Hand-over note after the visit to the solar cleaning distributor

They supply and service machines for contractors who wash solar farms and large roofs, and they want a remote-controlled crawler that washes panels with water and rotating brushes. Today their customers do it with poles from a lift. Expect 200 a year at a middle price: contractors compare it with labour, but a breakdown on a roof costs them the day.

What it must do:
- Clean a strip at least 850 mm wide at 25 m/min or more. Rows leave no room to turn, so it works in both directions and must not leave its own marks on the glass.
- Climb and hold on a wet 20° slope while dragging a supply hose that pulls 50 N. It must hold with the power off.
- Press on the glass with less than 8 kPa, averaged over its footprint.
- Cross 100 mm gaps between tables and frame edges 10 mm high, yet stop before it runs off the end. It also stops if the radio link is lost.
- Run four hours on a charge.
- Use no more than 8 L/min at 3 bar. Site supply can reach 6 bar, and the hoses end in 1/4 inch quick couplings.

It travels in a van and is carried by two people: at most 55 kg, 1,350 mm long, 1,250 mm wide and 400 mm high. For ladders, whatever carries a brush must come off without tools and weigh under 12 kg. It lives outdoors in water, grit and sun; the electronics need IP65. The distributor does the repairs, so motors and sensors must change without cutting a cable.

We'd build it in our sheet-metal shop, with our own lathes. Sheet comes in three stock gauges: 1.5, 2.3 and 3.0 mm. The volume won't pay for press dies or large moulds.

---

**What the glass allows**

I start with pressure. At the 55 kg limit the weight is 540 N, and 8 kPa then needs 0.068 m² of contact. Four wheels would each need a patch 100 mm wide and 169 mm long, which no wheel of sensible size gives. Two tracks 100 mm wide, flat over 353 mm, give 0.071 m² and 7.7 kPa even at that limit. The same length bridges the gaps: on the level, with the weight near the middle, a track reaches the far side of anything up to about 175 mm.

No turning and no marks settle the number of brushes. One brush in front cleans ahead of the tracks and leaves their print behind; one in the middle leaves it too. With a brush at each end, one always follows the tracks. It costs a second motor and about 9 kg, which I accept. Both ends are one head design, turned round, apart from the spray bar, sensors and wiring. Their brushes then turn opposite ways, so their pushes on the robot largely cancel.

**Pulling uphill**

I budget 48 kg, or 471 N. On 20° that pulls back 161 N; the hose adds 50 N. A brush at its rated 3.6 N m pushes 46 N at its 79 mm radius, and I count one as unopposed. That is 257 N on two drive wheels of 31.8 mm pitch radius, or 4.1 N m each. Turning on the spot drags the tracks sideways; at a friction of 0.8 this adds about 2.9 N m. A worm gear motor rated at 9 N m covers both together. At 150 rpm its 20-tooth wheel moves 200 mm of track a turn: 30 m/min. A 1 N m spring brake ahead of the 20:1 gearbox holds about 20 N m at the wheel, against 3.4 needed to stand still.

The track is a bought T10 toothed polyurethane belt with a centre guide and a rough-top rubber tread. Four acetal rollers carry each lower run. I space them 11¾ teeth apart, so they cross the belt's tooth gaps in turn and not together. The idler sits on an eccentric axle with 3 mm of throw. A spanner outside the side plate turns it, and a screw clamps it, so tension is set on the complete robot.

Where the drive shaft leaves the body, grit is the enemy. A V-ring wipes a stainless wear ring in the track plate, then comes a lip seal, then the bearing. The shaft is 420 stainless, hardened under the lip. At the motor's 18 N m peak, even an 11 mm round core, which is what the key seat leaves of its 14 mm end, sees 69 MPa, against a shear yield near 200 even unhardened.

**A head that floats but can't fall**

A rigid brush would jam on frame edges, and a powered lift adds a motor and a control loop. I hang each head on a pivot and let its weight work. The tail of each link comes up under a second pin, which stops the head with the bristles 17 mm into the glass. At a panel's edge the brush therefore can't drop further. That pin slides in a 4 mm slot to set the depth between about 11 and 22 mm.

The links are open hooks. A brass bush fills each hook's eye and an R-clip keeps it there. Pull clips and bushes, unplug cables and hose, lift the head 29° from its stop and it comes off by hand.

The brush motor could sit in line with the roller. The arms already span 1,035 mm, though, and 207 mm of motor and plug makes 1,242 of the 1,250 allowed, with no coupling or cover. It would fit only with a shorter brush. I lay the 45 mm motor parallel to the roller, half sunk in the channel of the head beam, and join them by a 1:1 stainless chain. The bristles stay 952 mm long and the robot is 1,120 mm wide. The price is a chain to tension, by slots in the arm, and only about 3 mm between motor and bristle tips.

Beams and arms are 2.3 mm steel, painted (zinc plating isn't in the model yet), because an open channel twists easily and steel is three times as stiff as aluminium. Hoods and chain covers are 1.5 mm aluminium; the hoods' end caps are 2.3 mm.

**Body, water and power**

The body is a folded tub of 2.3 mm aluminium with welded ends, and the side and track plates are 3 mm. All of it is laser cut, and bent where needed, so 200 a year needs no press dies. Only the front sensor housing gets a mould, a small one that opens straight. The lid squeezes a 5 mm gasket to 3.5 mm and stops on the heads of its rivet nuts, so nobody can overtighten it.

A swivel on top lets the hose trail any way. It feeds one bar ahead of the front brush and, through a hand valve, one between the tracks and the rear brush. Eight nozzles at 0.8 L/min use 6.4 L/min at 3 bar. Running forward, nothing rinses behind the last brush. If its film of water dries to marks, which is still open, the rear head needs a bar outside its brush too, and all nozzles must be smaller to stay within 8 L/min.

The pack holds 25.9 V × 30 Ah = 777 Wh. At a mean draw of 190 W that is 4.1 hours, with almost nothing spare. Both brushes at rated torque would take 264 W at their shafts alone, so this counts on them working lightly. It charges in place through a capped socket. The hatch is only for changing the pack, and the front hose has to come out of its tee first.

Four ultrasonic sensors look for glass, 320 mm either side of the middle and so outside the tracks. The front pair sits 605 mm ahead of the robot's centre, the rear pair only 350 mm behind it, inside the brush. Reversing downhill at 0.5 m/s, with a friction of 0.5 and the hose slack, braking takes about 0.1 m. That leaves at most 250 mm to react, less some 40 mm by which the slope shifts the load: about 0.4 s. With the hose pulling 50 N downhill, braking takes 0.59 m, more than either pair allows, so the controller must limit the speed downhill, to a figure still to be set. A 100 mm gap passes in 0.2 s at full speed, so the controller must measure how far the glass is missing before it decides. At a lost link or the remote's stop, the controller drops the contactor, which cuts the drivers, and switches off its brake outputs, so the brakes close.

Below a friction of 0.48 with the hose pulling, or 161/443 = 0.36 with it slack, the robot slides with its wheels locked, and from a roof it could fall on someone. It needs a rated eye on the body, for a safety line anchored above the robot and kept taut, clear of the brushes. That need is missed: the model below has no such eye. On the lid it would be too low, since the hoods stand about as high and the line would lie on the uphill one; in the middle it would also meet the hoses to the spray bars. Even without slack, a fall over the edge pulls with twice the weight, 942 N, and the lid is thin sheet on M4 screws. Still to be worked out are the eye's place and height for a line from either end, the load with the slack that the line allows, and how that load reaches the tub and track plates. The robot isn't released before that is done and a catch has been tested.

**Putting it together and taking it apart**

The tub lies on its side while each track unit is built upward from the inner plate: drive, idler, then the belt hung loose, then the rollers slid in, then the outer plates. The wired electronics plate goes in through the front half of the tub and slides back under the motors. Each head is built on the bench with a finished loom. The beam's holes pass its plugs and slit grommets follow, so a motor or sensor unplugs.

**Check against the brief**

- Strip 850 mm: met, 952 mm of bristles.
- Speed 25 m/min: met, 30 at rated motor speed.
- Both directions, no track print: met by layout; the finish on glass is to be tested.
- 20° slope with hose: torque and brakes meet it. Grip needs a friction of at least 211/443 = 0.48 on wet glass, or 0.58 with one brush unopposed, and more by whatever weight the bristles take off the tracks; this is to be tested.
- Safety line, for when that grip fails: missed; the eye's place, load and fixing are to be worked out.
- 8 kPa: met with the tracks wholly on glass, 6.7 on average. Over a 100 mm gap it is 9.3, a miss: the flat run must grow to about 395 mm, unless the buyer, still to be asked, exempts crossings. The separate lugs press about twice as hard locally.
- 100 mm gap: met on the level. Uphill at 20°, the slope and the hose shift the load back by roughly 75 mm, which leaves about 100 mm and no margin: not shown. The centre of mass must be worked out and the flat run lengthened to suit; telling a gap from an edge is to be tested.
- 10 mm frame: met for clearance. The chain cover is the lowest rigid part, about 20 mm above the glass, or 14 mm at the deepest brush setting.
- Edge stop: missed at full speed down a 20° slope with the hose pulling; to be tested once the downhill speed is limited.
- Radio stop: provided, to be tested.
- Four hours: not shown. 4.1 counts on a new pack drained flat and an unmeasured 190 W; the draw must be measured, then the pack sized with room for ageing.
- Water: met, 6.4 of the 8 L/min allowed at 3 bar, with a 1/4 inch plug on the swivel; the welded bars are to be tested at 6 bar.
- Size: met, about 1,210 × 1,120 × 344 mm against 1,350 × 1,250 × 400.
- 55 kg, and 12 kg a head: estimated at 48 and 9; to be weighed.
- Heads off without tools, repairs without cutting cables: met.
- IP65: to be tested.
- Outdoor life: not shown. The steel beams and arms need zinc plating under their paint. Heat in the closed tub under full sun has to be worked out, and wear in grit tested.
- Price: not costed.

design.py (build123d, millimetres) builds the pieces and their assembly, and ends with product, the parts list, where each made piece names the folder of its shop programs. Its other words: bodies: what moves as one, the first standing still; joins: how the copies of a body hold; joints: a tree, each at 0 in the pose drawn; stops: copies that meet at the end of a range; couples: gears, screws, belts and cables; rolls: how it runs on the floor; cables: drawn only; order: each copy with the way it comes from, and how far; show: about six seconds of the product at work; along: threaded on before the wire is fixed; yearly: how many are made in a year; spec: the ratings, loads, sizes and flows of such a product; drives: what moves each axis. Part 1 of 4:

FILE: design.py
"""Tracked solar panel washing robot with two roller brushes. The front, with the control deck, is at -x; the left side is at -y."""
import math
from functools import cache

from build123d import *


# Sheet and threads
THIN, SHEET, PLATE = 1.52, 2.28, 3.04  # stock gauges
THIN_R, SHEET_R = 1.6, 2.5  # inside bend radii
THIN_BEND, SHEET_BEND = THIN + THIN_R, SHEET + SHEET_R
G18, G14, G38 = 9.73, 13.16, 16.66  # ISO 228 pipe threads G1/8, G1/4 and G3/8
PITCH = {3: 0.5, 4: 0.7, 5: 0.8, 6: 1, G18: 0.907, G14: 1.337, G38: 1.337}
CORE = {3: 2.5, 4: 3.3, 5: 4.2, 6: 5, G18: 8.8, G14: 11.8}  # tap drills
CLEAR = {3: 3.4, 4: 4.5, 5: 5.5, 6: 6.6}
CLINCH_HOLE, STUD_HOLE, POST_D = {3: 4.2, 4: 5.4, 5: 6.4}, {5: 5, 6: 6}, 7.1  # for self-clinching nuts, studs and M4 standoffs
CLINCH_NUT = {3: (6.3, 1.5), 4: (7.9, 2), 5: (8.7, 2)}  # diameter, height
LEAD = 0.5  # lead-in chamfers
SLIP = 0.01  # off a journal that a bearing slides on
CUT_PLAY = 0.3  # in a laser-cut hole that locates a spigot
SIDES = (-1, 1)
B6000, B6002, B6004 = (10, 26, 8, 15.1), (15, 32, 9, 20.4), (20, 42, 12, 27)  # bore, outside, width, over the inner ring

# Body
TUB_X, TUB_Y, TUB_TOP = 288, 116, 195.5
TUB_Z = 56  # underside
TUB_LIP, WALL_LIP = 22, 18  # flanges under the lid
WALL_IN, FLOOR = TUB_Y - SHEET, TUB_Z + SHEET
RIVET_HOLE, RIVET_HEAD, RIVET_HEAD_H, RIVET_L, RIVET_THREAD = 6, 9, 3.5, 17, (-5.5, -15.5)  # the heads stop the lid on its gasket
GASKET_T = 5  # squeezed 1.5 mm, 30%, on lips whose welded corners are dressed flush
LID_X, LID_Y, LID_H = 291.5, 119.5, 25
LID_Z = TUB_TOP + RIVET_HEAD_H
LID_TOP = LID_Z + SHEET
LID_SIDE_SCREWS = [(x, s * 106) for x in (-244, 0, 244) for s in SIDES]
LID_END_SCREW = (279, 66)
LID_SCREWS = LID_SIDE_SCREWS + [(e * LID_END_SCREW[0], s * LID_END_SCREW[1]) for e in SIDES for s in SIDES]
DECK_X = -256
BUTTON_Y, ANTENNA_Y, LAMP_Y = 72, 0, -68
BUTTON_D, ANTENNA_D, LAMP_D = 16, 12, 22  # panel threads
SOCKET_Y, SOCKET_Z, SOCKET_D, SOCKET_SCREWS, PLUG_L = 75, 157, 21, 25, 46
PLUG_ELBOW = (37, 22, 13)  # the cord grip points outward, clear of the rising beam: its height, reach and diameter
VENT_Y, VENT_Z, VENT_D = 70, 115, 12
CHARGE_D, CHARGE_BACK, CHARGE_RIM, CHARGE_NOSE = 16, 12, (20, 2), 6  # the pack is charged in place, through the capped socket beside the vent
HANDLE_D, HANDLE_SPAN, HANDLE_LEG, HANDLE_ARM, HANDLE_CRANK, HANDLE_R, HANDLE_TAP = 10, 120, 26, 38, 55, 12, 12
HANDLE_Z = 165
BACKER_L, BACKER_H = 144, 30  # spreads a handle's moment over the wall
STAY_X, STAY_Z, STAY_D, STAY_TAP = 277, 165, 12, 12
WALL_SCREWS = [(x, 152) for x in (-260, -157, 0, 260)] + [(x, 148) for x in (208, 232)]
TIE_MOUNT, TIE_MOUNT_TAP = (8, 9), 5  # one behind each of those screws holds the harness: diameter, height

# Battery bay
HATCH_X, HATCH_L, HATCH_W, HATCH_H, HATCH_TOP = -129, 202, 226, 16, 219
BAY_X, BAY_L, BAY_W, COAMING_H = -128, 180, 196, 13
PAD_T, PAD_WINDOW, PAD_BAR_Y, PAD_BAR_W = 5, (170, 184), 60, 8
HINGE_Y, HINGE_L, HINGE_T, HINGE_HOLE, HINGE_PITCH = 80, 30, 2.5, 7.5, 18
HINGE_X, HINGE_Z = HATCH_X + HATCH_L / 2 + HINGE_T, LID_TOP + HINGE_T
LATCH_X, LATCH_L, LATCH_W, LATCH_TRAVEL = -187, 44, 20, 7
BATTERY_X, BATTERY_L, BATTERY_W, BATTERY_H, BATTERY_STEP, BATTERY_STEP_H = BAY_X, 160, 172, 154, 50, 100
GRIP_X, GRIP_WELL, GRIP_BAR = 7, (64, 100, 32), (14, 8)  # over the pack's centre of mass
TRAY_H, TRAY_PLAY = 12, 1.5
RAMP_LEAN, RAMP_TOP = 18, 100  # fore and aft, ramps catch the pack wherever the opening lets it in
GUIDE_X, GUIDE_Z, GUIDE_PITCH = (-184.5, -84.5), 166, 9
GUIDE_L, GUIDE_D, GUIDE_UP, GUIDE_DOWN, GUIDE_TAP = 20, 27, 10, 26, 12

# Electrics on the floor of the tub
POST_H = 10
CARRIER_END, CARRIER_W, CARRIER_Z = 174, 172, TUB_Z + POST_H
CARRIER_SCREWS = [(x, s * 24) for x in (-27, 168) for s in SIDES]
DRIVER_X, DRIVER_Y, DRIVER_L, DRIVER_W, DRIVER_H = (20, 122), 60, 96, 52, 26
DRIVER_SCREWS = [(-43, 0), (43, 0)]
BOARD_X, BOARD_L, BOARD_W, BOARD_T, BOARD_POST = 101, 120, 62, 1.6, 8
BOARD_SCREWS = [(e * 56, s * 27) for e in SIDES for s in SIDES] + [(0, 0)]
BOARD_PLUGS = {"supply": (-44, 25), "button": (-30, 25), "lamp": (-14, 25), "front sensors": (4, 25), "rear sensors": (22, 25), "right brake": (42, 25),
               "contactor": (-44, -25), "receiver": (-14, -25), "bus": (14, -25), "left brake": (42, -25)}
BLOCK_X, BLOCK_L, BLOCK_H, BLOCK_POLE, BLOCK_SCREWS = -4, 34, 26, 12, [(0, -24), (0, 24)]
RECEIVER_X = 27
CONTACTOR_AT, FUSE_AT, EAR_SCREWS = (-250, -40), (-250, 40), [(0, -29), (0, 29)]
CONTACTOR_H, FUSE_H, POLE_Y = 52, 22, 12
FLOOR_POSTS = CARRIER_SCREWS + [(x + dx, y + dy) for x, y in (CONTACTOR_AT, FUSE_AT) for dx, dy in EAR_SCREWS]

# Track units
TRACK_BAY, TRACK_W = 104, 100
INNER_Y = TUB_Y + PLATE
OUTER_Y = INNER_Y + TRACK_BAY
SIDE_Y = OUTER_Y + PLATE
SIDE_FACE = SIDE_Y + PLATE
TRACK_Y = INNER_Y + TRACK_BAY / 2
WHEEL_X, WHEEL_Z = 220, 105
ROLLER_PITCH, ROLLER_Z = 117.5, 38.5  # 11 3/4 teeth apart, so that the four rollers cross the gaps between the teeth in turn
ROLLER_X = [(k - 1.5) * ROLLER_PITCH for k in range(4)]
SPACERS = [(-159, 74), (0, 74), (159, 74), (-104, 113), (104, 113)]
SPACER_FLATS, SPACER_SPIGOT, M6_TAP = 13, 10, 15  # the spigots locate both track plates
TRACK_PITCH, TRACK_TEETH, WHEEL_TEETH = 10, 115, 20  # T10
TRACK_LAND, TRACK_TOOTH, TRACK_BACK, TRACK_GUIDE = 0.8, 3.3, 1.2, 5.8  # from the pitch line
TREAD_T, TREAD_ROWS, TREAD_LUGS, TREAD_GROOVE = 6, 7, 144, 1.5
TREAD_BASE = 1.5  # under the lugs: it stretches 9% round the wheels and the end rollers
SPLICE_X, SPLICE_W = -100, 2
GUIDE_W, GROOVE_W = 8, 10  # the track's centre guide and its groove
WHEEL_R = WHEEL_TEETH * TRACK_PITCH / (2 * math.pi)
WHEEL_D, WHEEL_W, WHEEL_ROOT, WHEEL_GROOVE, WHEEL_SEAT, WHEEL_BORE, WHEEL_HUB = 61.8, 80, 56.4, 51, 12, 26, 46
WHEEL_Y = TRACK_Y - WHEEL_W / 2
WHEEL_GRIP = 0.02  # press on the bearings' outer rings
ROLLER_D, ROLLER_W, ROLLER_GROOVE, ROLLER_BORE, ROLLER_GRIP = 56, 94, 50, 20, 0.1
ROLLER_IN, ROLLER_FLOAT = (TRACK_BAY - ROLLER_W) / 2, 0.3  # the bearings are pressed in flush, so far short of their seats' floors
ROLLER_AXLE_D, ROLLER_JOURNAL, ROLLER_FLAT = 13, ROLLER_IN + B6000[2], 4.1
ROLLER_SLEEVE, IDLER_SLEEVE = (15, 10.1, ROLLER_IN), (25, 20.1, 11.7)  # outside, bore, length
IDLER_AXLE_D, IDLER_JOURNAL, IDLER_BORE, IDLER_PLAY, IDLER_TAP = 22, 24.3, 35, 0.4, 17
# The idler's axle is an eccentric: half a turn moves both its ends alike and takes up 10.5 mm of track. It stands at the middle of that travel
THROW, THROW_ANGLE, IDLER_TIP, IDLER_FLATS, TENSION_FLATS = 3, 61.5, 12, (10, 2), 19
IDLER_X, IDLER_Z = -WHEEL_X - THROW * math.cos(math.radians(THROW_ANGLE)), WHEEL_Z - THROW * math.sin(math.radians(THROW_ANGLE))
SPIGOT_L, STUB_SPIGOT, STUB_COLLAR, STUB_SHOULDER, TONGUE_R = 2.8, 24, (30, 4), (19, 10.7), 16.5
STUB_FLOAT = 1  # in its holes, so that the stub axle finds the drive shaft's line before it is clamped
FLANGE_D, FLANGE_L, FLANGE_SPIGOT, FLANGE_BORE = 80, 19, (40, 2), 25
SEAL, SEAL_SEAT, SEAL_LEAD = (20, 35, 7), 7.5, (17.5, 3.5)  # DIN 3760, on the wet side of the bearing; the shaft enters its lip by a 20 degree cone
V_RING, WEAR_FACE, WEAR_BORE = (19.2, 28, 6), (32, 1.5), 22  # V-20A as fitted (bore, outside, width), and the face that it runs on, ahead of that seal
O_RING, O_GROOVE = (48, 2), (2.7, 1.5)  # bore and cord; width and depth, for 25% of squeeze
GEARBOX_W, GEARBOX_PILOT, GEARBOX_PCD, GEARBOX_BORE, WORM_Z = 59, (55, 2), 65, 14, 30  # size 30 worm gearbox
GEARBOX_Y = WALL_IN - FLANGE_L - GEARBOX_W / 2
SHAFT_Y, SHAFT_L, SHAFT_KEYS = 36, 144, (26, 127)
SHAFT_STEP = GEARBOX_Y + GEARBOX_W / 2 + GEARBOX_PILOT[1] - SHAFT_Y
SHAFT_COLLAR = WALL_IN + FLANGE_SPIGOT[1] - SEAL_SEAT + 0.3 - SHAFT_Y
MOTOR_SQUARE, MOTOR_SOCKET_X, MOTOR_SOCKET, MOTOR_PLUG = 57, 133, (17, 10), (25, 15)  # thread and height; the plug's reach and its cable's height
KEY_L, KEYS = 20, {12: (4, 2.5, 1.8), 14: (5, 3, 2.3), 15: (5, 3, 2.3)}  # DIN 6885 A, by shaft: width, depth in the shaft and in the hub

# Heads: u runs from the pivot along the link, v up the beam
PIVOT, REST_PIN = (280, 140), (218, 170)
TILT, DROP, RELEASE, LIFT = 20, 5, 24, (25.1, 25.8)  # the front and the rear link meet their axle screws
PIN_SPIGOT, PIN_COLLAR, PIN_D, PIN_JOURNAL, PIN_TIP, PIN_TAP = 10, (16, 4), 9.9, 6.5, (8, 7.5), 10
PIN_FLAT, FLAT_ANGLE, PIN_WASHER = 4.1, -TILT - DROP, (15, 5.3, 1.2)
DEPTH_SLOT = 4  # the rest pins slide in it, and set the bristles 11 to 22 mm into the glass
BUSH_BORE, BUSH, THROAT = 10, [(15, 4), (19, 3)], 10.5  # the link's throat passes the bare pin, but not the bush in its eye
R_CLIP_D, R_CLIP_L, R_CLIP_HOLE, R_CLIP_AT = 1.6, 36, 2, 12.1  # DIN 11024, behind the bush
LINK_Y, LINK_TOP, LINK_LOW, LINK_TAIL, LINK_FOOT, LINK_NOTCH = 234, 37, -24.5, -76, 30, 20
LINK_SCREW_Y, LINK_SCREWS = 248, (-7, 10, 27)
BEAM_U, BEAM_V, BEAM_H, BEAM_D, BEAM_Y = 71, 10, 60, 30, 512
BEAM_SLOTS = [(y, v) for y in (-416, -316, 0, 316, 416) for v in (-14, 14)]
BEAM_HANDLE_U, BEAM_CABLE_Y = 88, 190
BEAM_GROMMET, LEAD_GROMMET = (30, 8), (12, 3.5)  # hole, bore: the holes pass the finished loom's plugs, and slit grommets follow
LIP_U, LIP_V = 89, BEAM_V - BEAM_H / 2  # the lower lip's row of holes, alike in both beams
TIE_HOLE, TIE_EYE, TIE_BORE = 5, 10, 10.5
TIE_Y = ((-235, -320, -410, -450), (120, 0, -120, -235, -320))  # front, rear
SPLITTER, SPLITTER_SCREWS, SPLITTER_TAP = (24, 30, 38), (-9, 9), 8
ARM_Y, ARM_LIP, ARM_SCREW_Y, ARM_SCREWS = 515, 497, 505, (82, 94)
ARM_PLAY = 0.15  # at each lip, so that the bent arm goes over the bent beam; its screws close it
ARM_IN = BEAM_H / 2 + ARM_PLAY
CHAIN_PITCH, CHAIN_LINKS, SPROCKET_TEETH, CHAIN_Y = 9.525, 36, 14, 529  # 06B
CHAIN_C = (CHAIN_LINKS - SPROCKET_TEETH) / 2 * CHAIN_PITCH
SPROCKET_D, SPROCKET_T, SPROCKET_HUB, SPROCKET_BORE, SPROCKET_L, SPROCKET_SCREW = 46.3, 5.3, 31, 12, 25, 12.5
MOTOR_U, MOTOR_D, MOTOR_L, MOTOR_PILOT, MOTOR_PCD, MOTOR_PLUG_L = 101, 45, 165, 22, 36, 42
MOTOR_SLIDE = (4, 1)  # back, which takes up 2.3% of chain wear, and forward, to close a new chain
BRUSH_U = MOTOR_U + CHAIN_C
BRUSH_D, BRUSH_ROWS, BRUSH_TWIST, BRISTLE_Y = 158, 24, 120, 476
CORE_Y, CORE_D, CORE_WALL, SLEEVE_D, CROSS_PIN_Y = 490, 40, 2, 50, 482
SLEEVE_SLOT = (5.4, 12)  # at the idle end: its width, and how far the sleeve can grow past the pin when it is wet and warm
STUB_PLUG, STUB_RIM, STUB_NECK, IDLE_END, DRIVE_END = (35.8, 22), 3, 19, 520, 551
HOUSING_D, HOUSING_L, HOUSING_PILOT, HOUSING_BORE, HOUSING_PCD = 52, 12, (28, 2.2), 24, 42
IDLE_PLAY, DRIVE_PLAY, CLIP_GROOVE = 0.05, 1, (14.3, 1.1)  # the idle end locates the brush, with a DIN 471 circlip
COVER_Y, COVER_FACE, COVER_POST, COVER_POSTS, COVER_SCREW_V = 497.5, 560, 12, (170, 190), 15
COVER_U, COVER_R = 203, ARM_IN + COVER_POST  # its nose
COVER_GAP, COVER_DRAIN = 1, 6  # between its inner wall and the arm; the drain in that wall
ARM_NOSE, ARM_LIP_END = ARM_IN - SHEET_R, BRUSH_U - 4

# Hoods: level, from the pivot
HOOD = [(156, 54), (175, 69), (240, 69), (306, 40), (306, 0)]  # lip, top, slope, skirt
HOOD_Y, HOOD_LIP_Y = 494.7, 458
HOOD_SCREWS = [(196, 57), (228, 55), (257, 48)]
HOOD_HOLE_X, HOOD_HOLE_D, HOOD_HOLES, HOOD_SLOT = 256, 4, (-315, -118, 118, 315), (283, 30, 20)
CLIP_EYE = 5.5  # the sensor lead hangs under those holes
HOOD_ARM_W, HOOD_ARM_V, HOOD_ARM_FOOT, HOOD_ARM_TOE = 35, 75, -12, 100  # the toe, which bears on the beam
HOOD_ARM_SCREWS = [(y, v) for y in (467, 483) for v in (-4, 26)]
SENSOR_Y, SENSOR_Z, SENSOR_D = 320, 18, 18
SENSOR_BOX, SENSOR_WALL, SENSOR_DRAFT, SENSOR_SCREWS = (38, 61, 35), 2.5, 1.5, [(s * 35, z) for s in SIDES for z in (-10, 10)]
SENSOR_HOLE, SENSOR_OUTLET, SENSOR_OUTLET_Y, SENSOR_BODY = 18.5, 5, 22, (28, 20, 17)
SENSOR_SOCKET, SENSOR_SOCKET_Z, SENSOR_NECK, SKIRT_HOLE = (8, 7), 6, 7, (12, 9)  # M8 and its length, on a neck that reaches through the skirt: diameter, height
LEAD_PLUG = [(10, 11), (9, 15), (6, 6)]  # coupling nut, grip, strain relief
LEAD_PLUG_AT = SENSOR_BODY[0] / 2 + SENSOR_NECK  # from the sensor's axis
LEAD_PLUG_END = LEAD_PLUG_AT + sum(length for _, length in LEAD_PLUG)
# The rear sensors hang under the beam, between the brush and the rinse jets. From the pivot, with the head on its stop
REAR_SENSOR, SEAT_W, SEAT_WEB, SEAT_SCREWS, SEAT_FOOT = (70, -80), 30, 18, (10, 26), (22, 32)
LEAD_MOUNT, LEAD_MOUNT_EYE, LEAD_MOUNT_Y = 12, 7, -440

# Water
SPRAY_D, SPRAY_WALL, SPRAY_Y, SPRAY_LEAN = 20, 2, 490.9, 15
SPRAY_CANT = 20  # the front jets are turned back toward the brush, 50 mm clear of the edge sensors' axes
BAR_WASHER = (18, 5.5, 2)  # rubber, squeezed 20%: it takes up the welded lengths and holds the front bar's aim
FRONT_BAR, REAR_BAR = (290, 28), (40, LINK_LOW + SPRAY_D / 2)  # level; along the link
NOZZLE_Y, ORIFICE = (-420, -140, 140, 420), 0.9
NOZZLE_IN, NOZZLE_GAP = 7, 1.5  # ISO 7 taper R1/8: it seals in the thread, and has a turn and more left to lay its fan along the bar
BOSS_D, BOSS_FOOT, BOSS_L, INLET_D, INLET_L, INLET_NECK, FITTING_H = 14, 5.5, 14.5, 18, 34.5, 8, 20
PLUG_HEAD, PLUG_IN, PLUG_TAP = 2.2, 16, 10
KEEPER_SCREWS, KEEPER_W, KEEPER_Y = (22, 58), 10, 244
SWIVEL_X, BRACKET_TOP, BRACKET_Y, BRACKET_FOOT, BRACKET_L = 30, 277, 36, 51, (40, 50)
BRACKET_SCREWS = [(e * 18, s * 44.5) for e in SIDES for s in SIDES]
TEE_Z, TEE_ARM, HOSE_D, HOSE_BORE, HOSE_IN = 245, 26, 12, 8, 16
SWIVEL_THREAD, STRAINER = 12, (14.8, 9, 3)  # the swivel's end squeezes this washer 24% on the floor of the tee's port
VALVE_X, VALVE_Z, VALVE_L = 233, 289, 72

UP, DOWN = (Align.CENTER, Align.CENTER, Align.MIN), (Align.CENTER, Align.CENTER, Align.MAX)
X, Y, Z = Vector(1, 0, 0), Vector(0, 1, 0), Vector(0, 0, 1)


# Features that many pieces share

def at(point, axis=Z, across=None):
    """A place whose z runs along axis."""
    axis = Vector(axis)
    return Location(Plane(origin=point, x_dir=across or (Y if abs(axis.X) > 0.9 else X), z_dir=axis))


def polar(radius, degrees):
    return radius * math.cos(math.radians(degrees)), radius * math.sin(math.radians(degrees))


def bolt_circle(diameter):
    return [polar(diameter / 2, a) for a in (45, 135, 225, 315)]


def level(u, v, tilt=TILT):
    """A point of the tilted head, as x and z from its pivot."""
    point = Vector(u, v).rotate(Axis.Z, -tilt)
    return point.X, point.Y


def outline(*corners):
    """A face through corners (x, y), or (x, y, radius) where they are rounded."""
    with BuildSketch() as sketch:
        Polygon(*[c[:2] for c in corners], align=None)
        for x, y, radius in (c for c in corners if len(c) == 3):
            fillet(sketch.vertices().sort_by_distance((x, y, 0))[0], radius)
    return sketch.sketch


def mirrored(half):
    """The corners of a whole outline from those at +x."""
    return half + [(-c[0], *c[1:]) for c in reversed(half)]


def strip(points, t, r):
    """The section of a bent strip, t thick to the right of the line through points, with bends of r inside."""
    points = [Vector(p) for p in points]
    ways = [(b - a).normalized() for a, b in zip(points, points[1:])]
    near, far = [], []
    for point, before, after in zip(points, ways[:1] + ways, ways + ways[-1:]):
        other = point + (before + after).cross(Z) * (t / (1 + before.dot(after)))
        turn = before.cross(after).Z
        radii = [(), ()] if abs(turn) < 1e-6 else [(r,), (r + t,)] if turn > 0 else [(r + t,), (r,)]
        near.append((point.X, point.Y, *radii[0]))
        far.append((other.X, other.Y, *radii[1]))
    return outline(*near, *far[::-1])


def flange(a, b, height, t=SHEET, r=SHEET_R, ears=(0, 0)):
    """A flange bent up from the edge a-b of a flat that lies on z = 0, to the left of that edge; its ears run on past the bend."""
    along, length = (Vector(b) - Vector(a)).normalized(), math.dist(a, b)
    section = Plane(origin=a, x_dir=along.cross(Z), z_dir=-along)
    with BuildPart() as bent:
        with BuildSketch(section):
            with Locations((0, t + r)):
                Circle(t + r)
                Circle(r, mode=Mode.SUBTRACT)
            Rectangle(t + r, t + r, align=Align.MIN, mode=Mode.INTERSECT)
        extrude(amount=-length)
        with BuildSketch(section.offset(ears[0])):
            with Locations((r, t + r)):
                Rectangle(t, height - t - r, align=Align.MIN)
        extrude(amount=-length - sum(ears))
    return bent.part


def pan(length, width, height, t, r):
    """A floor with four sides bent up; the sides along its length lap the other two, and the corners are welded shut."""
    x, y = length / 2 - t - r, width / 2 - t - r
    with BuildPart() as part:
        Box(2 * x, 2 * y, t, align=UP)
        for s in SIDES:
            add(flange((-s * x, -s * y), (s * x, -s * y), height, t, r, ears=(t + r, t + r)))
            add(flange((s * x, -s * y), (s * x, s * y), height, t, r, ears=(r - 0.2, r - 0.2)))
    return part.part


def stepped(steps, start=0, lead=LEAD):
    """The half section of a shaft, from its steps (diameter, length) and cones (diameter, length, far diameter), chamfered at both ends."""
    points, z = [], start
    for d, length, *cone in steps:
        points += [(d / 2, z)] * ((d / 2, z) not in points) + [(max([d, *cone]) / 2, z + length)]
        z += length
    (first, _), (last, _) = points[0], points[-1]
    return Plane.XZ * outline((0, start), (first - lead, start), (first, start + lead), *points[1:-1], (last, z - lead), (last - lead, z), (0, z))


def bore(steps, lead=LEAD):
    """A stepped bore (diameter, depth from its mouth), down from z = 0. Each seat has a lead-in; the clearance behind the last has none."""
    points, top, seats = [], 0, steps[:-1] or steps
    for d, depth in steps:
        points += [(d / 2 + lead, -top), (d / 2, -top - lead)] if (d, depth) in seats else [(d / 2, -top)]
        points.append((d / 2, -depth))
        top = depth
    with BuildPart() as hole:
        revolve(Plane.XZ * outline((0, 0), *points, (0, -top)), Axis.Z)
    return hole.part


def tapped(d, depth):
    """A blind tapped hole down from z = 0, drilled three pitches deeper."""
    with BuildPart() as hole:
        Cylinder(d / 2, depth, align=DOWN)
        Cylinder(CORE[d] / 2, depth + 3 * PITCH[d], align=DOWN)
    return hole.part


def hexagon(flats, z0, z1):
    with BuildPart() as prism:
        with BuildSketch(Plane.XY.offset(z0)):
            RegularPolygon(flats / 2, 6, major_radius=False)
        extrude(amount=z1 - z0)
    return prism.part


def key_floor(d):
    return d / 2 - KEYS[d][1]


def keyseat(d, z):
    """The seat of a key at z, on the +x side of a shaft of diameter d."""
    with BuildPart() as seat:
        with BuildSketch(Plane.YZ.offset(key_floor(d))):
            with Locations((0, z)):
                SlotOverall(KEY_L, KEYS[d][0], rotation=90)
        extrude(amount=KEYS[d][0])
    return seat.part


def keyway(d, length):
    """A hub's keyway on the +x side of a bore of diameter d."""
    with BuildPart() as way:
        Box(d / 2 + KEYS[d][2], KEYS[d][0], 2 * length, align=(Align.MIN, Align.CENTER, Align.CENTER))
    return way.part


# Body

def make_tub():
    y, height = TUB_Y, TUB_TOP - TUB_Z
    with BuildPart() as tub:
        section = strip([(y - TUB_LIP, height), (y, height), (y, 0), (-y, 0), (-y, height), (TUB_LIP - y, height)], SHEET, SHEET_R)
        extrude(Plane.YZ * section, amount=TUB_X - SHEET, both=True)
        with BuildSketch(Plane(origin=(0, 0, -TUB_Z), x_dir=X, z_dir=-Y)):
            with Locations(*SPACERS):
                Circle(STUD_HOLE[6] / 2)
            with Locations(*WALL_SCREWS):
                Circle(CLEAR[3] / 2)
            with Locations((WHEEL_X, WHEEL_Z)):
                Circle(FLANGE_SPIGOT[0] / 2 + 0.1)
                with Locations(*bolt_circle(GEARBOX_PCD)):
                    Circle(CLEAR[6] / 2)
            with Locations(*[(e * STAY_X, STAY_Z) for e in SIDES]):
                Circle(STUD_HOLE[5] / 2)
            with Locations(*[(e * HANDLE_SPAN / 2, HANDLE_Z) for e in SIDES]):
                Circle(CLEAR[5] / 2)
            with Locations(*[(x + e * GUIDE_PITCH / 2, GUIDE_Z) for x in GUIDE_X for e in SIDES]):
                Circle(CLEAR[4] / 2)
        extrude(amount=y, both=True, mode=Mode.SUBTRACT)
        with Locations(*FLOOR_POSTS):
            Cylinder(POST_D / 2, SHEET, align=UP, mode=Mode.SUBTRACT)
        with Locations(*[(*p, height) for p in LID_SIDE_SCREWS]):
            Cylinder(RIVET_HOLE / 2, SHEET, align=DOWN, mode=Mode.SUBTRACT)
    return tub.part


def end_wall(sockets, ports):
    """Lies on its outer face, x across the body and y up from the tub's underside. The seam round it also closes the reliefs beside its lip."""
    height, lip = TUB_TOP - TUB_Z, TUB_Y - TUB_LIP - 0.5
    edge, ear, low = height - SHEET_BEND, lip + SHEET, height - SHEET_BEND - SHEET
    with BuildPart() as wall:
        with BuildSketch():
            add(outline(*mirrored([(TUB_Y, 0, SHEET_BEND), (TUB_Y, height, SHEET_BEND), (ear, height), (ear, low, 1), (lip, low, 1), (lip, edge)])))
            for x in sockets:
                with Locations((x, SOCKET_Z - TUB_Z)):
                    Circle(SOCKET_D / 2, mode=Mode.SUBTRACT)
                    with GridLocations(SOCKET_SCREWS, SOCKET_SCREWS, 2, 2):
                        Circle(CLINCH_HOLE[3] / 2, mode=Mode.SUBTRACT)
            for x, d in ports:
                with Locations((x, VENT_Z - TUB_Z)):
                    Circle(d / 2 + 0.15, mode=Mode.SUBTRACT)
        extrude(amount=SHEET)
        add(flange((lip, edge), (-lip, edge), WALL_LIP))
        with Locations(*[at((s * LID_END_SCREW[1], height, TUB_X - LID_END_SCREW[0]), Y) for s in SIDES]):
            Cylinder(RIVET_HOLE / 2, SHEET, align=DOWN, mode=Mode.SUBTRACT)
    return wall.part


def make_front_wall():
    return end_wall([-SOCKET_Y, SOCKET_Y], [(-VENT_Y, VENT_D), (VENT_Y, CHARGE_D)])


def make_rear_wall():
    return end_wall([-SOCKET_Y], [])


LID_HINGE_SCREWS = [(HINGE_X + HINGE_HOLE, s * HINGE_Y + e * HINGE_PITCH / 2) for s in SIDES for e in SIDES]


def make_lid():
    with BuildPart() as lid:
        add(pan(2 * LID_X, 2 * LID_Y, LID_H, SHEET, SHEET_R).mirror(Plane.XY))
        with BuildSketch():
            with Locations((BAY_X, 0)):
                RectangleRounded(BAY_L, BAY_W, 3)
            with Locations(*LID_SCREWS):
                Circle(CLEAR[4] / 2)
            with Locations(*LID_HINGE_SCREWS):
                Circle(CLINCH_HOLE[3] / 2)
            with Locations(*[(SWIVEL_X + x, y) for x, y in BRACKET_SCREWS]):
                Circle(CLINCH_HOLE[4] / 2)
            for y, d in ((BUTTON_Y, BUTTON_D), (ANTENNA_Y, ANTENNA_D), (LAMP_Y, LAMP_D)):
                with Locations((DECK_X, y)):
                    Circle(d / 2 + 0.15)
        extrude(amount=-SHEET, mode=Mode.SUBTRACT)
    return lid.part


def make_lid_gasket():
    with BuildPart() as gasket:
        with BuildSketch():
            RectangleRounded(2 * TUB_X - 2, 2 * TUB_Y - 4, 3)
            RectangleRounded(2 * (TUB_X - WALL_LIP) + 1, 2 * (TUB_Y - TUB_LIP + 1), 3, mode=Mode.SUBTRACT)
            with Locations(*LID_SCREWS):
                Circle(RIVET_HEAD / 2, mode=Mode.SUBTRACT)
        extrude(amount=GASKET_T)
    return gasket.part


def make_coaming_half():
    x, y = BAY_L / 2 + THIN + 1, BAY_W / 2 + THIN + 1
    with BuildPart() as half:
        extrude(strip([(-x, 0), (-x, y), (x, y), (x, 0)], THIN, THIN_R), amount=COAMING_H)
    return half.part


HATCH_HINGE_SCREWS = [(HATCH_L / 2, y, HINGE_Z + HINGE_HOLE - HATCH_TOP) for _, y in LID_HINGE_SCREWS]


def make_hatch():
    with BuildPart() as hatch:
        add(pan(HATCH_L, HATCH_W, HATCH_H, THIN, THIN_R).mirror(Plane.XY))
        with Locations((LATCH_X - HATCH_X, 0)):
            Box(LATCH_L + 0.4, LATCH_W + 0.4, THIN, align=DOWN, mode=Mode.SUBTRACT)
        with Locations(*[at(p, X) for p in HATCH_HINGE_SCREWS]):
            Cylinder(CLINCH_HOLE[3] / 2, THIN, align=DOWN, mode=Mode.SUBTRACT)
    return hatch.part


def make_hatch_pad():  # its rim seals on the coaming, and its two bars hold the battery down
    with BuildPart() as pad:
        with BuildSketch():
            RectangleRounded(HATCH_L - 9, HATCH_W - 12, 4)
            RectangleRounded(*PAD_WINDOW, 3, mode=Mode.SUBTRACT)
            with Locations(*[(0, s * PAD_BAR_Y) for s in SIDES]):
                Rectangle(PAD_WINDOW[0], PAD_BAR_W)
        extrude(amount=PAD_T)
    return pad.part


def ramp(x, z, height, lean):
    """The line up a ramp from its corner at (x, z); it leans toward +x, or -x: lean = -1."""
    return [(x, z), (x + lean * height * math.tan(math.radians(RAMP_LEAN)), z + height)]


def make_battery_tray():  # its front is the pack's ramp; it is open behind, where the electronics plate slides in
    front, rear, y = -BATTERY_L / 2 - TRAY_PLAY, BATTERY_L / 2, BATTERY_W / 2 + TRAY_PLAY - THIN_R
    with BuildPart() as tray:
        section = strip([*ramp(front, THIN, RAMP_TOP - FLOOR - THIN, -1)[::-1], (rear, THIN)], THIN, THIN_R)
        extrude(Plane.XZ * section, amount=y, both=True)
        add([flange((front + 6, -y), (rear, -y), TRAY_H, THIN, THIN_R), flange((rear, y), (front + 6, y), TRAY_H, THIN, THIN_R)])
    return tray.part


GUIDE_SECTION = [(0, -GUIDE_DOWN), (GUIDE_D, -GUIDE_DOWN), (GUIDE_D, 0), (GUIDE_D - 6, GUIDE_UP), (0, GUIDE_UP)]


def make_battery_guide():
    with BuildPart() as guide:
        extrude(Plane.YZ * outline(*GUIDE_SECTION), amount=GUIDE_L / 2, both=True)
        with Locations(*[at((e * GUIDE_PITCH / 2, 0, 0), -Y) for e in SIDES]):
            add(tapped(4, GUIDE_TAP), mode=Mode.SUBTRACT)
    return guide.part


CARRIER_NUTS = [(x + dx, s * DRIVER_Y + dy) for x in DRIVER_X for s in SIDES for dx, dy in DRIVER_SCREWS] + [(BLOCK_X + x, y) for x, y in BLOCK_SCREWS]


def make_electronics_plate():  # its front edge is bent up as the pack's rear ramp
    with BuildPart() as plate:
        section = strip([(CARRIER_END, 0), *ramp(BATTERY_X + BATTERY_L / 2, 0, RAMP_TOP - CARRIER_Z, 1)], SHEET, SHEET_R)
        extrude(Plane.XZ * section, amount=CARRIER_W / 2, both=True)
        fillet(plate.edges().filter_by(Axis.Z).group_by(Axis.X)[-1], 5)
        with BuildSketch():
            with Locations(*CARRIER_SCREWS):
                Circle(CLEAR[4] / 2)
            with Locations(*CARRIER_NUTS):
                Circle(CLINCH_HOLE[4] / 2)
            with Locations(*[(BOARD_X + x, y) for x, y in BOARD_SCREWS]):
                Circle(CLINCH_HOLE[3] / 2)
        extrude(amount=SHEET, mode=Mode.SUBTRACT)
    return plate.part


def make_controller_board():
    with BuildPart() as board:
        with BuildSketch():
            Rectangle(BOARD_L, BOARD_W)
            with Locations(*BOARD_SCREWS):
                Circle(3.2 / 2, mode=Mode.SUBTRACT)
        extrude(amount=BOARD_T)
    return board.part


def make_swivel_bracket():
    top, y, foot = BRACKET_TOP - LID_TOP, BRACKET_Y, BRACKET_FOOT
    narrow, wide = BRACKET_L[0] / 2, BRACKET_L[1] / 2
    with BuildPart() as bracket:
        section = strip([(-foot, SHEET), (-y, SHEET), (-y, top), (y, top), (y, SHEET), (foot, SHEET)], SHEET, SHEET_R)
        extrude(Plane.YZ * section, amount=wide, both=True)
        taper = outline(*mirrored([(wide, 0), (wide, SHEET_BEND + 6), (narrow, top - SHEET_BEND - 6), (narrow, top)]))
        extrude(Plane.XZ * taper, amount=foot, both=True, mode=Mode.INTERSECT)
        with Locations((0, 0, top)):
            Cylinder(G38 / 2 + 0.2, SHEET, align=DOWN, mode=Mode.SUBTRACT)
        with Locations(*BRACKET_SCREWS):
            Cylinder(CLEAR[4] / 2, SHEET, align=UP, mode=Mode.SUBTRACT)
    return bracket.part


def make_handle():
    rise, out = polar(HANDLE_ARM, HANDLE_CRANK)
    half = [(HANDLE_SPAN / 2, 0, 0), (HANDLE_SPAN / 2, 0, HANDLE_LEG), (HANDLE_SPAN / 2, out, HANDLE_LEG + rise)]
    with BuildPart() as handle:
        with BuildLine() as path:
            FilletPolyline(*mirrored(half), radius=HANDLE_R)
        with BuildSketch(Plane(origin=half[0])):
            Circle(HANDLE_D / 2)
        sweep(path=path.wire())
        with Locations(*[at((e * HANDLE_SPAN / 2, 0, 0), -Z) for e in SIDES]):
            add(tapped(5, HANDLE_TAP), mode=Mode.SUBTRACT)
    return handle.part


def make_handle_backer():
    with BuildPart() as backer:
        with BuildSketch():
            RectangleRounded(BACKER_L, BACKER_H, 5)
            with GridLocations(HANDLE_SPAN, 1, 2, 1):
                Circle(CLEAR[5] / 2, mode=Mode.SUBTRACT)
            with GridLocations(1, BACKER_H, 1, 2):  # clears a tie mount, either way up
                Circle(TIE_MOUNT[0] / 2 + 3, mode=Mode.SUBTRACT)
        extrude(amount=PLATE)
    return backer.part


# Track units

def flatted(d, flat, play, slide=0):
    """The hole for a spigot with a flat at +x; the spigot can slide so far along that flat."""
    with BuildSketch() as hole:
        if slide:
            SlotCenterToCenter(slide, d + 2 * play, rotation=90)
        else:
            Circle(d / 2 + play)
        with Locations((flat + play, 0)):
            Rectangle(d, d + slide, align=(Align.MIN, Align.CENTER), mode=Mode.SUBTRACT)
    return hole.sketch


def make_side_plate():
    with BuildPart() as plate:
        with BuildSketch():
            add(outline(*mirrored([(95, 64, 30), (158, 48, 30), (190, 48, 15), (292, 124, 8), (292, 182, 10), (184, 182, 15), (143, 159, 20)])))
            with Locations(*SPACERS):
                Circle(CLEAR[6] / 2, mode=Mode.SUBTRACT)
            for x, d in ((WHEEL_X, CLEAR[6] + STUB_FLOAT), (-WHEEL_X, IDLER_TIP + 2 * CUT_PLAY)):  # under their washers
                with Locations((x, WHEEL_Z)):
                    Circle(d / 2, mode=Mode.SUBTRACT)
            with Locations(*[(e * STAY_X, STAY_Z) for e in SIDES]):
                Circle(CLEAR[5] / 2, mode=Mode.SUBTRACT)
            for (x, z), slide in ((PIVOT, 0), (REST_PIN, DEPTH_SLOT)):  # under the pins' collars
                with Locations(*[Location((e * x, z), 90 + e * (FLAT_ANGLE - 90)) for e in SIDES]):
                    add(flatted(PIN_SPIGOT, PIN_FLAT, 0.1, slide), mode=Mode.SUBTRACT)
            with Locations((-62, 130), (62, 130)):
                Circle(2, mode=Mode.SUBTRACT)
        extrude(amount=PLATE)
    return plate.part


def make_track_plate():
    low, high, end = WHEEL_Z - TONGUE_R, WHEEL_Z + TONGUE_R, WHEEL_X + TONGUE_R + 4
    with BuildPart() as plate:
        with BuildSketch():
            add(outline(*mirrored([(95, 26, 20), (112, 31, 20), (163, 31, 8), (170, 26, 8), (193, 26, 10), (193, 48, 10), (178, 70, 10), (186, low, 4),
                                   (end, low, TONGUE_R - 1), (end, high, TONGUE_R - 1), (130, high, 10), (115, 126, 10)])))
            with Locations(*[Location((x, ROLLER_Z), -90) for x in ROLLER_X]):  # under the bolts' flanges
                add(flatted(B6000[0], ROLLER_FLAT, CUT_PLAY / 2), mode=Mode.SUBTRACT)
            with Locations(*SPACERS):
                Circle((SPACER_SPIGOT + CUT_PLAY) / 2, mode=Mode.SUBTRACT)
            for x, d in ((WHEEL_X, STUB_SPIGOT + STUB_FLOAT), (-WHEEL_X, IDLER_TIP + CUT_PLAY)):
                with Locations((x, WHEEL_Z)):
                    Circle(d / 2, mode=Mode.SUBTRACT)
            with Locations((-140, 102), (140, 102)):  # lightening windows
                RectangleRounded(44, 26, 6, mode=Mode.SUBTRACT)
            with Locations((0, 102)):
                RectangleRounded(170, 30, 8, mode=Mode.SUBTRACT)
            with Locations((0, 41)):
                SlotOverall(66, 7, mode=Mode.SUBTRACT)
            with Locations((0, 61)):
                SlotOverall(86, 3.5, mode=Mode.SUBTRACT)
            for e in SIDES:
                with Locations(*[(e * (89 + 12 * k), 41) for k in range(4)]):
                    SlotOverall(12, 4.5, rotation=e * 55, mode=Mode.SUBTRACT)
                with Locations((e * 59, 61)):
                    SlotOverall(22, 3.5, mode=Mode.SUBTRACT)
                add(outline(*[(e * x, z) for x, z in ((76, 59.25), (95, 59.25), (128, 51), (128, 54.5), (95, 62.75), (76, 62.75))]), mode=Mode.SUBTRACT)
        extrude(amount=PLATE)
    return plate.part


def tapped_rod(steps, thread, depth):
    """A turned rod along z with a tapped hole in each end."""
    with BuildPart() as rod:
        revolve(stepped(steps), Axis.Z)
        with Locations(at((0, 0, 0), -Z), (0, 0, sum(length for _, length in steps))):
            add(tapped(thread, depth), mode=Mode.SUBTRACT)
    return rod.part


STAY = [(STAY_D, SIDE_Y - TUB_Y)]
ROLLER_AXLE = [(B6000[0] - SLIP, SPIGOT_L + ROLLER_JOURNAL), (ROLLER_AXLE_D, TRACK_BAY - 2 * ROLLER_JOURNAL), (B6000[0] - SLIP, ROLLER_JOURNAL + SPIGOT_L)]
ROLLER_AXLE_L, ROLLER_FLAT_L = TRACK_BAY + 2 * SPIGOT_L, SPIGOT_L + LEAD
WEAR_RING = [(STUB_SPIGOT + STUB_FLOAT - CUT_PLAY, SPIGOT_L), WEAR_FACE]
IDLER_L, IDLER_TIPS = TRACK_BAY - IDLER_PLAY, (SPIGOT_L + IDLER_PLAY, 2 * PLATE + IDLER_FLATS[1])  # inner, outer
IDLER_AXLE = [(B6004[0] - SLIP, IDLER_JOURNAL - IDLER_PLAY), (IDLER_AXLE_D, TRACK_BAY - 2 * IDLER_JOURNAL), (B6004[0] - SLIP, IDLER_JOURNAL)]
STUB_AXLE = [(B6002[0] - SLIP, B6002[2]), STUB_SHOULDER, STUB_COLLAR, (STUB_SPIGOT, SPIGOT_L)]
DRIVE_SHAFT = [(GEARBOX_BORE - SLIP, SHAFT_STEP), (GEARBOX_BORE - SLIP, 1, B6002[0] - SLIP), (B6002[0] - SLIP, SHAFT_COLLAR - SHAFT_STEP - 1),
               (*SEAL_LEAD, SEAL[0]), (SEAL[0], WHEEL_Y - SHAFT_Y - SHAFT_COLLAR - SEAL_LEAD[1]), (B6002[0] - SLIP, SHAFT_Y + SHAFT_L - WHEEL_Y)]
ROLLER_SEAT = [(B6000[1] - ROLLER_GRIP, B6000[2] + ROLLER_FLOAT), (ROLLER_BORE, ROLLER_W / 2)]
WHEEL_BEARING_SEAT, IDLER_BEARING_SEAT = [(size[1] - WHEEL_GRIP, WHEEL_SEAT) for size in (B6002, B6004)]
FLANGE_SEATS = [(SEAL[1], SEAL_SEAT), (B6002[1] - WHEEL_GRIP, SEAL_SEAT + B6002[2]), (FLANGE_BORE, FLANGE_L + FLANGE_SPIGOT[1])]
FLANGE_RECESS = [(GEARBOX_PILOT[0] + 0.05, GEARBOX_PILOT[1] + 0.5)]


def make_spacer():  # screwed onto a stud of the tub from outside
    with BuildPart() as spacer:
        revolve(stepped([(SPACER_SPIGOT, TRACK_BAY + 2 * SPIGOT_L)], -SPIGOT_L), Axis.Z)
        add(hexagon(SPACER_FLATS, 0, TRACK_BAY))
        with Locations(at((0, 0, -SPIGOT_L), -Z), (0, 0, TRACK_BAY + SPIGOT_L)):
            add(tapped(6, M6_TAP), mode=Mode.SUBTRACT)
    return spacer.part


def make_stay():
    return tapped_rod(STAY, 5, STAY_TAP)


def make_roller_axle():
    """Its ends stand in the track plates, where their flats keep it from turning. Each bolt clamps plate, sleeve and inner ring against a shoulder."""
    with BuildPart() as axle:
        add(tapped_rod(ROLLER_AXLE, 6, M6_TAP))
        with Locations(*[(ROLLER_FLAT, 0, z) for z in (0, ROLLER_AXLE_L)]):
            Box(B6000[0], B6000[0], 2 * ROLLER_FLAT_L, align=(Align.MIN, Align.CENTER, Align.CENTER), mode=Mode.SUBTRACT)
    return axle.part


def make_idler_axle():
    """Its tips stand off centre and turn in the track plates. The outer one ends in two flats, outside the side plate."""
    inner, outer = IDLER_TIPS
    with BuildPart() as axle:
        revolve(stepped(IDLER_AXLE), Axis.Z)
        revolve(Pos(THROW, 0) * stepped([(IDLER_TIP, inner + IDLER_L + outer)], -inner), Axis((THROW, 0, 0), Z))
        with Locations((THROW, 0, IDLER_L + outer)):
            add(tapped(6, IDLER_TAP), mode=Mode.SUBTRACT)
            with GridLocations(1, 2 * IDLER_FLATS[0], 1, 2):
                Box(IDLER_TIP, IDLER_FLATS[0], IDLER_FLATS[1] + LEAD, align=DOWN, mode=Mode.SUBTRACT)
    return axle.part


def make_tension_washer():  # a spanner on it turns the idler's axle with the robot complete; the axle screw then clamps it
    with BuildPart() as washer:
        with BuildSketch():
            RegularPolygon(TENSION_FLATS / 2, 6, major_radius=False)
            Circle((IDLER_TIP + CUT_PLAY) / 2, mode=Mode.SUBTRACT)
            with GridLocations(1, IDLER_FLATS[0] + CUT_PLAY + 2, 1, 2):
                Rectangle(IDLER_FLATS[0], 2)
        extrude(amount=SHEET)
    return washer.part


def sleeve(outside, inside, length):
    with BuildPart() as part:
        Cylinder(outside / 2, length, align=UP)
        Hole(inside / 2)
    return part.part


def make_roller_sleeve():
    return sleeve(*ROLLER_SLEEVE)


def make_idler_sleeve():
    return sleeve(*IDLER_SLEEVE)


def make_road_roller():
    side = (ROLLER_W - GROOVE_W) / 2
    with BuildPart() as roller:
        revolve(stepped([(ROLLER_D, side), (ROLLER_GROOVE, GROOVE_W), (ROLLER_D, side)], lead=1), Axis.Z)
        with Locations(at((0, 0, 0), -Z), (0, 0, ROLLER_W)):
            add(bore(ROLLER_SEAT), mode=Mode.SUBTRACT)
    return roller.part


def wheel_section():
    """T10 pulley bar: a groove lies on +x."""
    tooth = [(WHEEL_D, -5.6), (WHEEL_ROOT, -4), (WHEEL_ROOT, 4), (WHEEL_D, 5.6)]  # diameter, degrees
    return [polar(d / 2, k * 360 / WHEEL_TEETH + a) for k in range(WHEEL_TEETH) for d, a in tooth]


@cache
def toothed_wheel():
    with BuildPart() as wheel:
        extrude(outline(*wheel_section()), amount=WHEEL_W)
        with BuildSketch(Plane.XY.offset(WHEEL_W / 2)):
            Circle(WHEEL_D)
            Circle(WHEEL_GROOVE / 2, mode=Mode.SUBTRACT)
        extrude(amount=GROOVE_W / 2, both=True, mode=Mode.SUBTRACT)
    return wheel.part


def make_idler_wheel():
    with BuildPart() as wheel:
        add(toothed_wheel())
        with Locations(at((0, 0, 0), -Z), (0, 0, WHEEL_W)):
            add(bore([IDLER_BEARING_SEAT, (IDLER_BORE, WHEEL_W / 2)]), mode=Mode.SUBTRACT)
    return wheel.part


def make_drive_wheel():
    with BuildPart() as wheel:
        add(toothed_wheel())
        with Locations((0, 0, WHEEL_W)):
            add(bore([WHEEL_BEARING_SEAT, (WHEEL_BORE, WHEEL_W - WHEEL_HUB)]), mode=Mode.SUBTRACT)
        with Locations(at((0, 0, 0), -Z)):
            add(bore([(B6002[0], WHEEL_HUB)]), mode=Mode.SUBTRACT)
        add(keyway(B6002[0], WHEEL_HUB), mode=Mode.SUBTRACT)
        with Locations(at((0, 0, WHEEL_W / 2), X)):
            Cylinder(5 / 2, WHEEL_D / 2, align=UP, mode=Mode.SUBTRACT)
    return wheel.part


def make_stub_axle():
    with BuildPart() as stub:
        revolve(stepped(STUB_AXLE), Axis.Z)
        with Locations((0, 0, sum(length for _, length in STUB_AXLE))):
            add(tapped(6, M6_TAP), mode=Mode.SUBTRACT)
    return stub.part


def make_wear_ring():  # bonded into the inner track plate, as the V-ring's running face
    with BuildPart() as ring:
        revolve(stepped(WEAR_RING, -SPIGOT_L, lead=0.3), Axis.Z)
        Hole(WEAR_BORE / 2)
    return ring.part


def make_drive_shaft():  # the seal's land is hardened to 50 HRC and plunge ground
    with BuildPart() as shaft:
        revolve(stepped(DRIVE_SHAFT, lead=1), Axis.Z)
        add([keyseat(GEARBOX_BORE, SHAFT_KEYS[0]), keyseat(B6002[0], SHAFT_KEYS[1])], mode=Mode.SUBTRACT)
    return shaft.part


def make_gearbox_flange():
    with BuildPart() as part:
        revolve(stepped([(FLANGE_D, FLANGE_L), FLANGE_SPIGOT], -FLANGE_L), Axis.Z)
        with Locations((0, 0, FLANGE_SPIGOT[1])):
            add(bore(FLANGE_SEATS), mode=Mode.SUBTRACT)
        with Locations(at((0, 0, -FLANGE_L), -Z)):
            add(bore(FLANGE_RECESS), mode=Mode.SUBTRACT)
        with Locations(*bolt_circle(GEARBOX_PCD)):
            Hole(CLEAR[6] / 2)
        with BuildSketch():
            Circle(O_RING[0] / 2 + O_GROOVE[0])
            Circle(O_RING[0] / 2, mode=Mode.SUBTRACT)
        extrude(amount=-O_GROOVE[1], mode=Mode.SUBTRACT)
    return part.part


HEAD_PIN = [(PIN_SPIGOT, SPIGOT_L), PIN_COLLAR, (PIN_D, PIN_JOURNAL), PIN_TIP]

def make_head_pin():
    """A flat on its spigot keeps it from turning in the side plate."""
    with BuildPart() as pin:
        revolve(stepped(HEAD_PIN, -SPIGOT_L, lead=0.3), Axis.Z)
        with Locations((PIN_FLAT, 0)):
            Box(PIN_SPIGOT, PIN_SPIGOT, SPIGOT_L, align=(Align.MIN, Align.CENTER, Align.MAX), mode=Mode.SUBTRACT)
        with Locations(at((0, 0, -SPIGOT_L), -Z)):
            add(tapped(5, PIN_TAP), mode=Mode.SUBTRACT)
        with Locations(at((0, 0, R_CLIP_AT), X)):
            Hole(R_CLIP_HOLE / 2)
    return pin.part


def make_pivot_bush():
    with BuildPart() as bush:
        revolve(stepped(BUSH, lead=0.3), Axis.Z)
        Hole(BUSH_BORE / 2)
    return bush.part


# Heads

@cache
def make_left_link():
    """Flat in u and v, its flanges outward. It hooks over the pivot pin, a bush locks it there, and its tail comes up under the rest pin."""
    top, low, foot = LINK_TOP - SHEET_BEND, LINK_LOW + SHEET_BEND, BEAM_U - SHEET_BEND
    seat = level(REST_PIN[0] - PIVOT[0], REST_PIN[1] - PIVOT[1], -TILT - DROP)[1] - PIN_D / 2
    notch = SPRAY_D + 1
    with BuildPart() as link:
        with BuildSketch():
            add(outline((LINK_TAIL, low), (foot, low), (foot, top), (-53.5, top, 5), (-62.5, seat, 2), (LINK_TAIL, seat, 3)))
            Circle((BUSH[0][0] + CUT_PLAY) / 2, mode=Mode.SUBTRACT)
            Rectangle(THROAT, 40, rotation=-LINK_NOTCH, align=(Align.CENTER, Align.MAX), mode=Mode.SUBTRACT)
            with Locations((REAR_BAR[0], REAR_BAR[1] + notch / 2)):
                RectangleRounded(notch, 40, 6, align=(Align.CENTER, Align.MAX), mode=Mode.SUBTRACT)
            with Locations(*[(14 * k, 18) for k in (-1, 1, 2, 3, 4)]):  # a little short, to leave a web beside the eye
                SlotOverall(19, 7, rotation=90, mode=Mode.SUBTRACT)
            with Locations((-42, 6)):
                SlotOverall(32, 8, rotation=67, mode=Mode.SUBTRACT)
        extrude(amount=SHEET)
        add(flange((foot - 0.5, top), (-30, top), 12))
        add(flange((foot, low + 0.5), (foot, top - 0.5), LINK_FOOT, ears=(SHEET_BEND, SHEET_BEND)))
        for start, end in ((LINK_TAIL + 3, -16), (0, REAR_BAR[0] - notch / 2), (REAR_BAR[0] + notch / 2, foot - 0.5)):
            add(flange((start, low), (end, low), KEEPER_Y + KEEPER_W / 2 - LINK_Y))
        with Locations(*[at((BEAM_U, v, LINK_SCREW_Y - LINK_Y), X) for v in LINK_SCREWS]):
            Cylinder(CLEAR[5] / 2, SHEET, align=DOWN, mode=Mode.SUBTRACT)
        with Locations(*[at((u, LINK_LOW, KEEPER_Y - LINK_Y), -Y) for u in KEEPER_SCREWS]):
            Cylinder(CLEAR[3] / 2, SHEET, align=DOWN, mode=Mode.SUBTRACT)
    return link.part


def make_right_link():
    with BuildPart() as link:
        add(make_left_link())
        mirror(about=Plane.XY, mode=Mode.REPLACE)
    return link.part


def make_bar_keeper():
    """A foot, welded under the rear spray bar."""
    with BuildPart() as keeper:
        with BuildSketch():
            with Locations((REAR_BAR[0], 0)):
                RectangleRounded(KEEPER_SCREWS[1] - KEEPER_SCREWS[0] + KEEPER_W, KEEPER_W, 2)
            with Locations(*[(u, 0) for u in KEEPER_SCREWS]):
                Circle(CLEAR[3] / 2, mode=Mode.SUBTRACT)
        extrude(amount=-SHEET)
    return keeper.part


BEAM_WEB_NUTS = [(s * y, v - BEAM_V) for s in SIDES for y, v in HOOD_ARM_SCREWS] + [(ARM_SCREW_Y, s * COVER_SCREW_V) for s in SIDES]
BEAM_LIP_NUTS = [(u - BEAM_U, s * ARM_SCREW_Y) for u in ARM_SCREWS for s in SIDES]
SEAT_NUT_Y = [s * SENSOR_Y + SEAT_WEB + y for s in SIDES for y in SEAT_SCREWS]
LIP_LEAD_Y = [s * SENSOR_Y - LEAD_PLUG_END - 12 for s in SIDES]
LIP_HOLES = {TIE_HOLE: sorted({*TIE_Y[0], *TIE_Y[1]}), CLINCH_HOLE[4]: SEAT_NUT_Y, LEAD_GROMMET[0]: LIP_LEAD_Y,
             CLEAR[4]: [s * BEAM_CABLE_Y + y for s in SIDES for y in SPLITTER_SCREWS]}


def make_head_beam():
    """A channel along y that opens toward the brush; its back lies on x = 0."""
    h = BEAM_H / 2
    with BuildPart() as beam:
        extrude(Plane.XZ * strip([(BEAM_D, -h), (0, -h), (0, h), (BEAM_D, h)], SHEET, SHEET_R), amount=BEAM_Y, both=True)
        with BuildSketch(Plane.YZ):
            with Locations(*BEAM_SLOTS):
                RectangleRounded(78, 8, 2)
            with Locations(*BEAM_WEB_NUTS):
                Circle(CLINCH_HOLE[4] / 2)
            with Locations(*[(s * LINK_SCREW_Y, v - BEAM_V) for s in SIDES for v in LINK_SCREWS]):
                Circle(CLEAR[5] / 2)
            with Locations(*[(s * BEAM_CABLE_Y, 0) for s in SIDES]):
                Circle(BEAM_GROMMET[0] / 2)
        extrude(amount=SHEET, mode=Mode.SUBTRACT)
        with Locations(*BEAM_LIP_NUTS):
            Hole(CLINCH_HOLE[5] / 2)
        with Locations(*[(BEAM_HANDLE_U - BEAM_U, s * HANDLE_SPAN / 2) for s in SIDES]):
            Hole(CLEAR[5] / 2)
            Cylinder(11 / 2, h, align=DOWN, mode=Mode.SUBTRACT)  # lets the driver in
        for d, places in LIP_HOLES.items():  # those that a head doesn't use drain it
            with Locations(*[(LIP_U - BEAM_U, y) for y in places]):
                Cylinder(d / 2, h, align=DOWN, mode=Mode.SUBTRACT)
    return beam.part


def make_sensor_bracket():
    """A Z whose web lies flat: its foot goes under the rear beam, and its seat is level when the head hangs on its stop."""
    (x, z), (width, length), work = REAR_SENSOR, SEAT_FOOT, TILT + DROP
    seat = [(x + e * SEAT_W / 2, z + THIN_R) for e in SIDES]
    foot = [level(LIP_U - e * width / 2, LIP_V - THIN_BEND, work) for e in SIDES]
    with BuildPart() as bracket:
        extrude(outline(*seat, *foot), amount=THIN)
        add(flange(*seat, SEAT_WEB + SEAT_W / 2, THIN, THIN_R))
        add(flange(*foot, length + THIN, THIN, THIN_R).mirror(Plane.XY.offset(THIN / 2)))
        with Locations(at((x, z, SEAT_WEB), Y)):
            Cylinder(SENSOR_HOLE / 2, THIN, align=DOWN, mode=Mode.SUBTRACT)
        with Locations(*[at((*level(LIP_U, LIP_V, work), -y), (*level(0, 1, work), 0), Z) for y in SEAT_SCREWS]):
            Cylinder(CLEAR[4] / 2, THIN, align=DOWN, mode=Mode.SUBTRACT)
    return bracket.part


def brush_arm(posts):
    """A channel that laps the beam's end: x along u, its outer face on z = 0."""
    half, lip = ARM_NOSE, ARM_Y + SHEET - ARM_LIP
    with BuildPart() as arm:
        with BuildSketch():
            with Locations((BEAM_U, 0)):
                Rectangle(BRUSH_U - BEAM_U, 2 * half, align=(Align.MIN, Align.CENTER))
            with Locations((BRUSH_U, 0)):
                Circle(half)
                Circle(HOUSING_PILOT[0] / 2 + 0.1, mode=Mode.SUBTRACT)
                with Locations(*bolt_circle(HOUSING_PCD)):
                    Circle(CLEAR[4] / 2, mode=Mode.SUBTRACT)
        extrude(amount=SHEET)
        add([flange((BEAM_U, -half), (ARM_LIP_END, -half), lip), flange((ARM_LIP_END, half), (BEAM_U, half), lip)])
        for u, d in [(u, CLEAR[5]) for u in ARM_SCREWS] + [(u, POST_D) for u in posts]:
            with Locations(at((u, 0, ARM_Y + SHEET - ARM_SCREW_Y), Y)):
                Hole(d / 2)
    return arm.part


def make_idle_arm():
    return brush_arm([])


def make_drive_arm():
    back, forward = MOTOR_SLIDE
    with BuildPart() as arm:
        add(brush_arm(COVER_POSTS))
        with BuildSketch():  # the motor slides to tension the chain
            with Locations((MOTOR_U + (forward - back) / 2, 0)):
                SlotCenterToCenter(back + forward, MOTOR_PILOT + 0.3)
                with Locations(*bolt_circle(MOTOR_PCD)):
                    SlotCenterToCenter(back + forward, CLEAR[4])
        extrude(amount=SHEET, mode=Mode.SUBTRACT)
    return arm.part


HOUSING = [(HOUSING_D, HOUSING_L), HOUSING_PILOT]
HOUSING_SEAT = [(B6002[1] - WHEEL_GRIP, B6002[2]), (HOUSING_BORE, HOUSING_L + HOUSING_PILOT[1])]


def make_bearing_housing():
    with BuildPart() as housing:
        revolve(stepped(HOUSING), Axis.Z)
        with Locations(at((0, 0, 0), -Z)):
            add(bore(HOUSING_SEAT), mode=Mode.SUBTRACT)
        with Locations(*bolt_circle(HOUSING_PCD)):
            Hole(4 / 2)
    return housing.part


def make_brush_tube():
    with BuildPart() as tube:
        Cylinder(CORE_D / 2, 2 * CORE_Y)
        Hole(CORE_D / 2 - CORE_WALL)
        with Locations(*[at((0, 0, s * CROSS_PIN_Y), X) for s in SIDES]):
            Hole(5 / 2)
    return tube.part


BEARING_AT, SPROCKET_AT = ARM_Y - HOUSING_L - CORE_Y, CHAIN_Y - SPROCKET_T / 2 - CORE_Y  # from the tube's end
CLIP_AT, STUB_KEY = BEARING_AT + B6002[2] + IDLE_PLAY, SPROCKET_AT + KEY_L / 2 + 2
IDLE_STUB = [STUB_PLUG, (CORE_D, STUB_RIM), (STUB_NECK, BEARING_AT - IDLE_PLAY - STUB_RIM), (B6002[0] - SLIP, IDLE_END - CORE_Y - BEARING_AT + IDLE_PLAY)]
DRIVE_STUB = [STUB_PLUG, (CORE_D, STUB_RIM), (STUB_NECK, BEARING_AT - DRIVE_PLAY - STUB_RIM), (B6002[0] - SLIP, SPROCKET_AT - BEARING_AT + DRIVE_PLAY),
              (SPROCKET_BORE - SLIP, DRIVE_END - CORE_Y - SPROCKET_AT)]


def brush_stub(steps):
    """The tube's end lies at z = 0."""
    with BuildPart() as stub:
        revolve(stepped(steps, -STUB_PLUG[1]), Axis.Z)
        with Locations(at((0, 0, CROSS_PIN_Y - CORE_Y), X)):
            Hole(5 / 2)
    return stub.part


def make_idle_stub():
    with BuildPart() as stub:
        add(brush_stub(IDLE_STUB))
        with BuildSketch(Plane.XY.offset(CLIP_AT)):
            Circle(B6002[0])
            Circle(CLIP_GROOVE[0] / 2, mode=Mode.SUBTRACT)
        extrude(amount=CLIP_GROOVE[1], mode=Mode.SUBTRACT)
    return stub.part
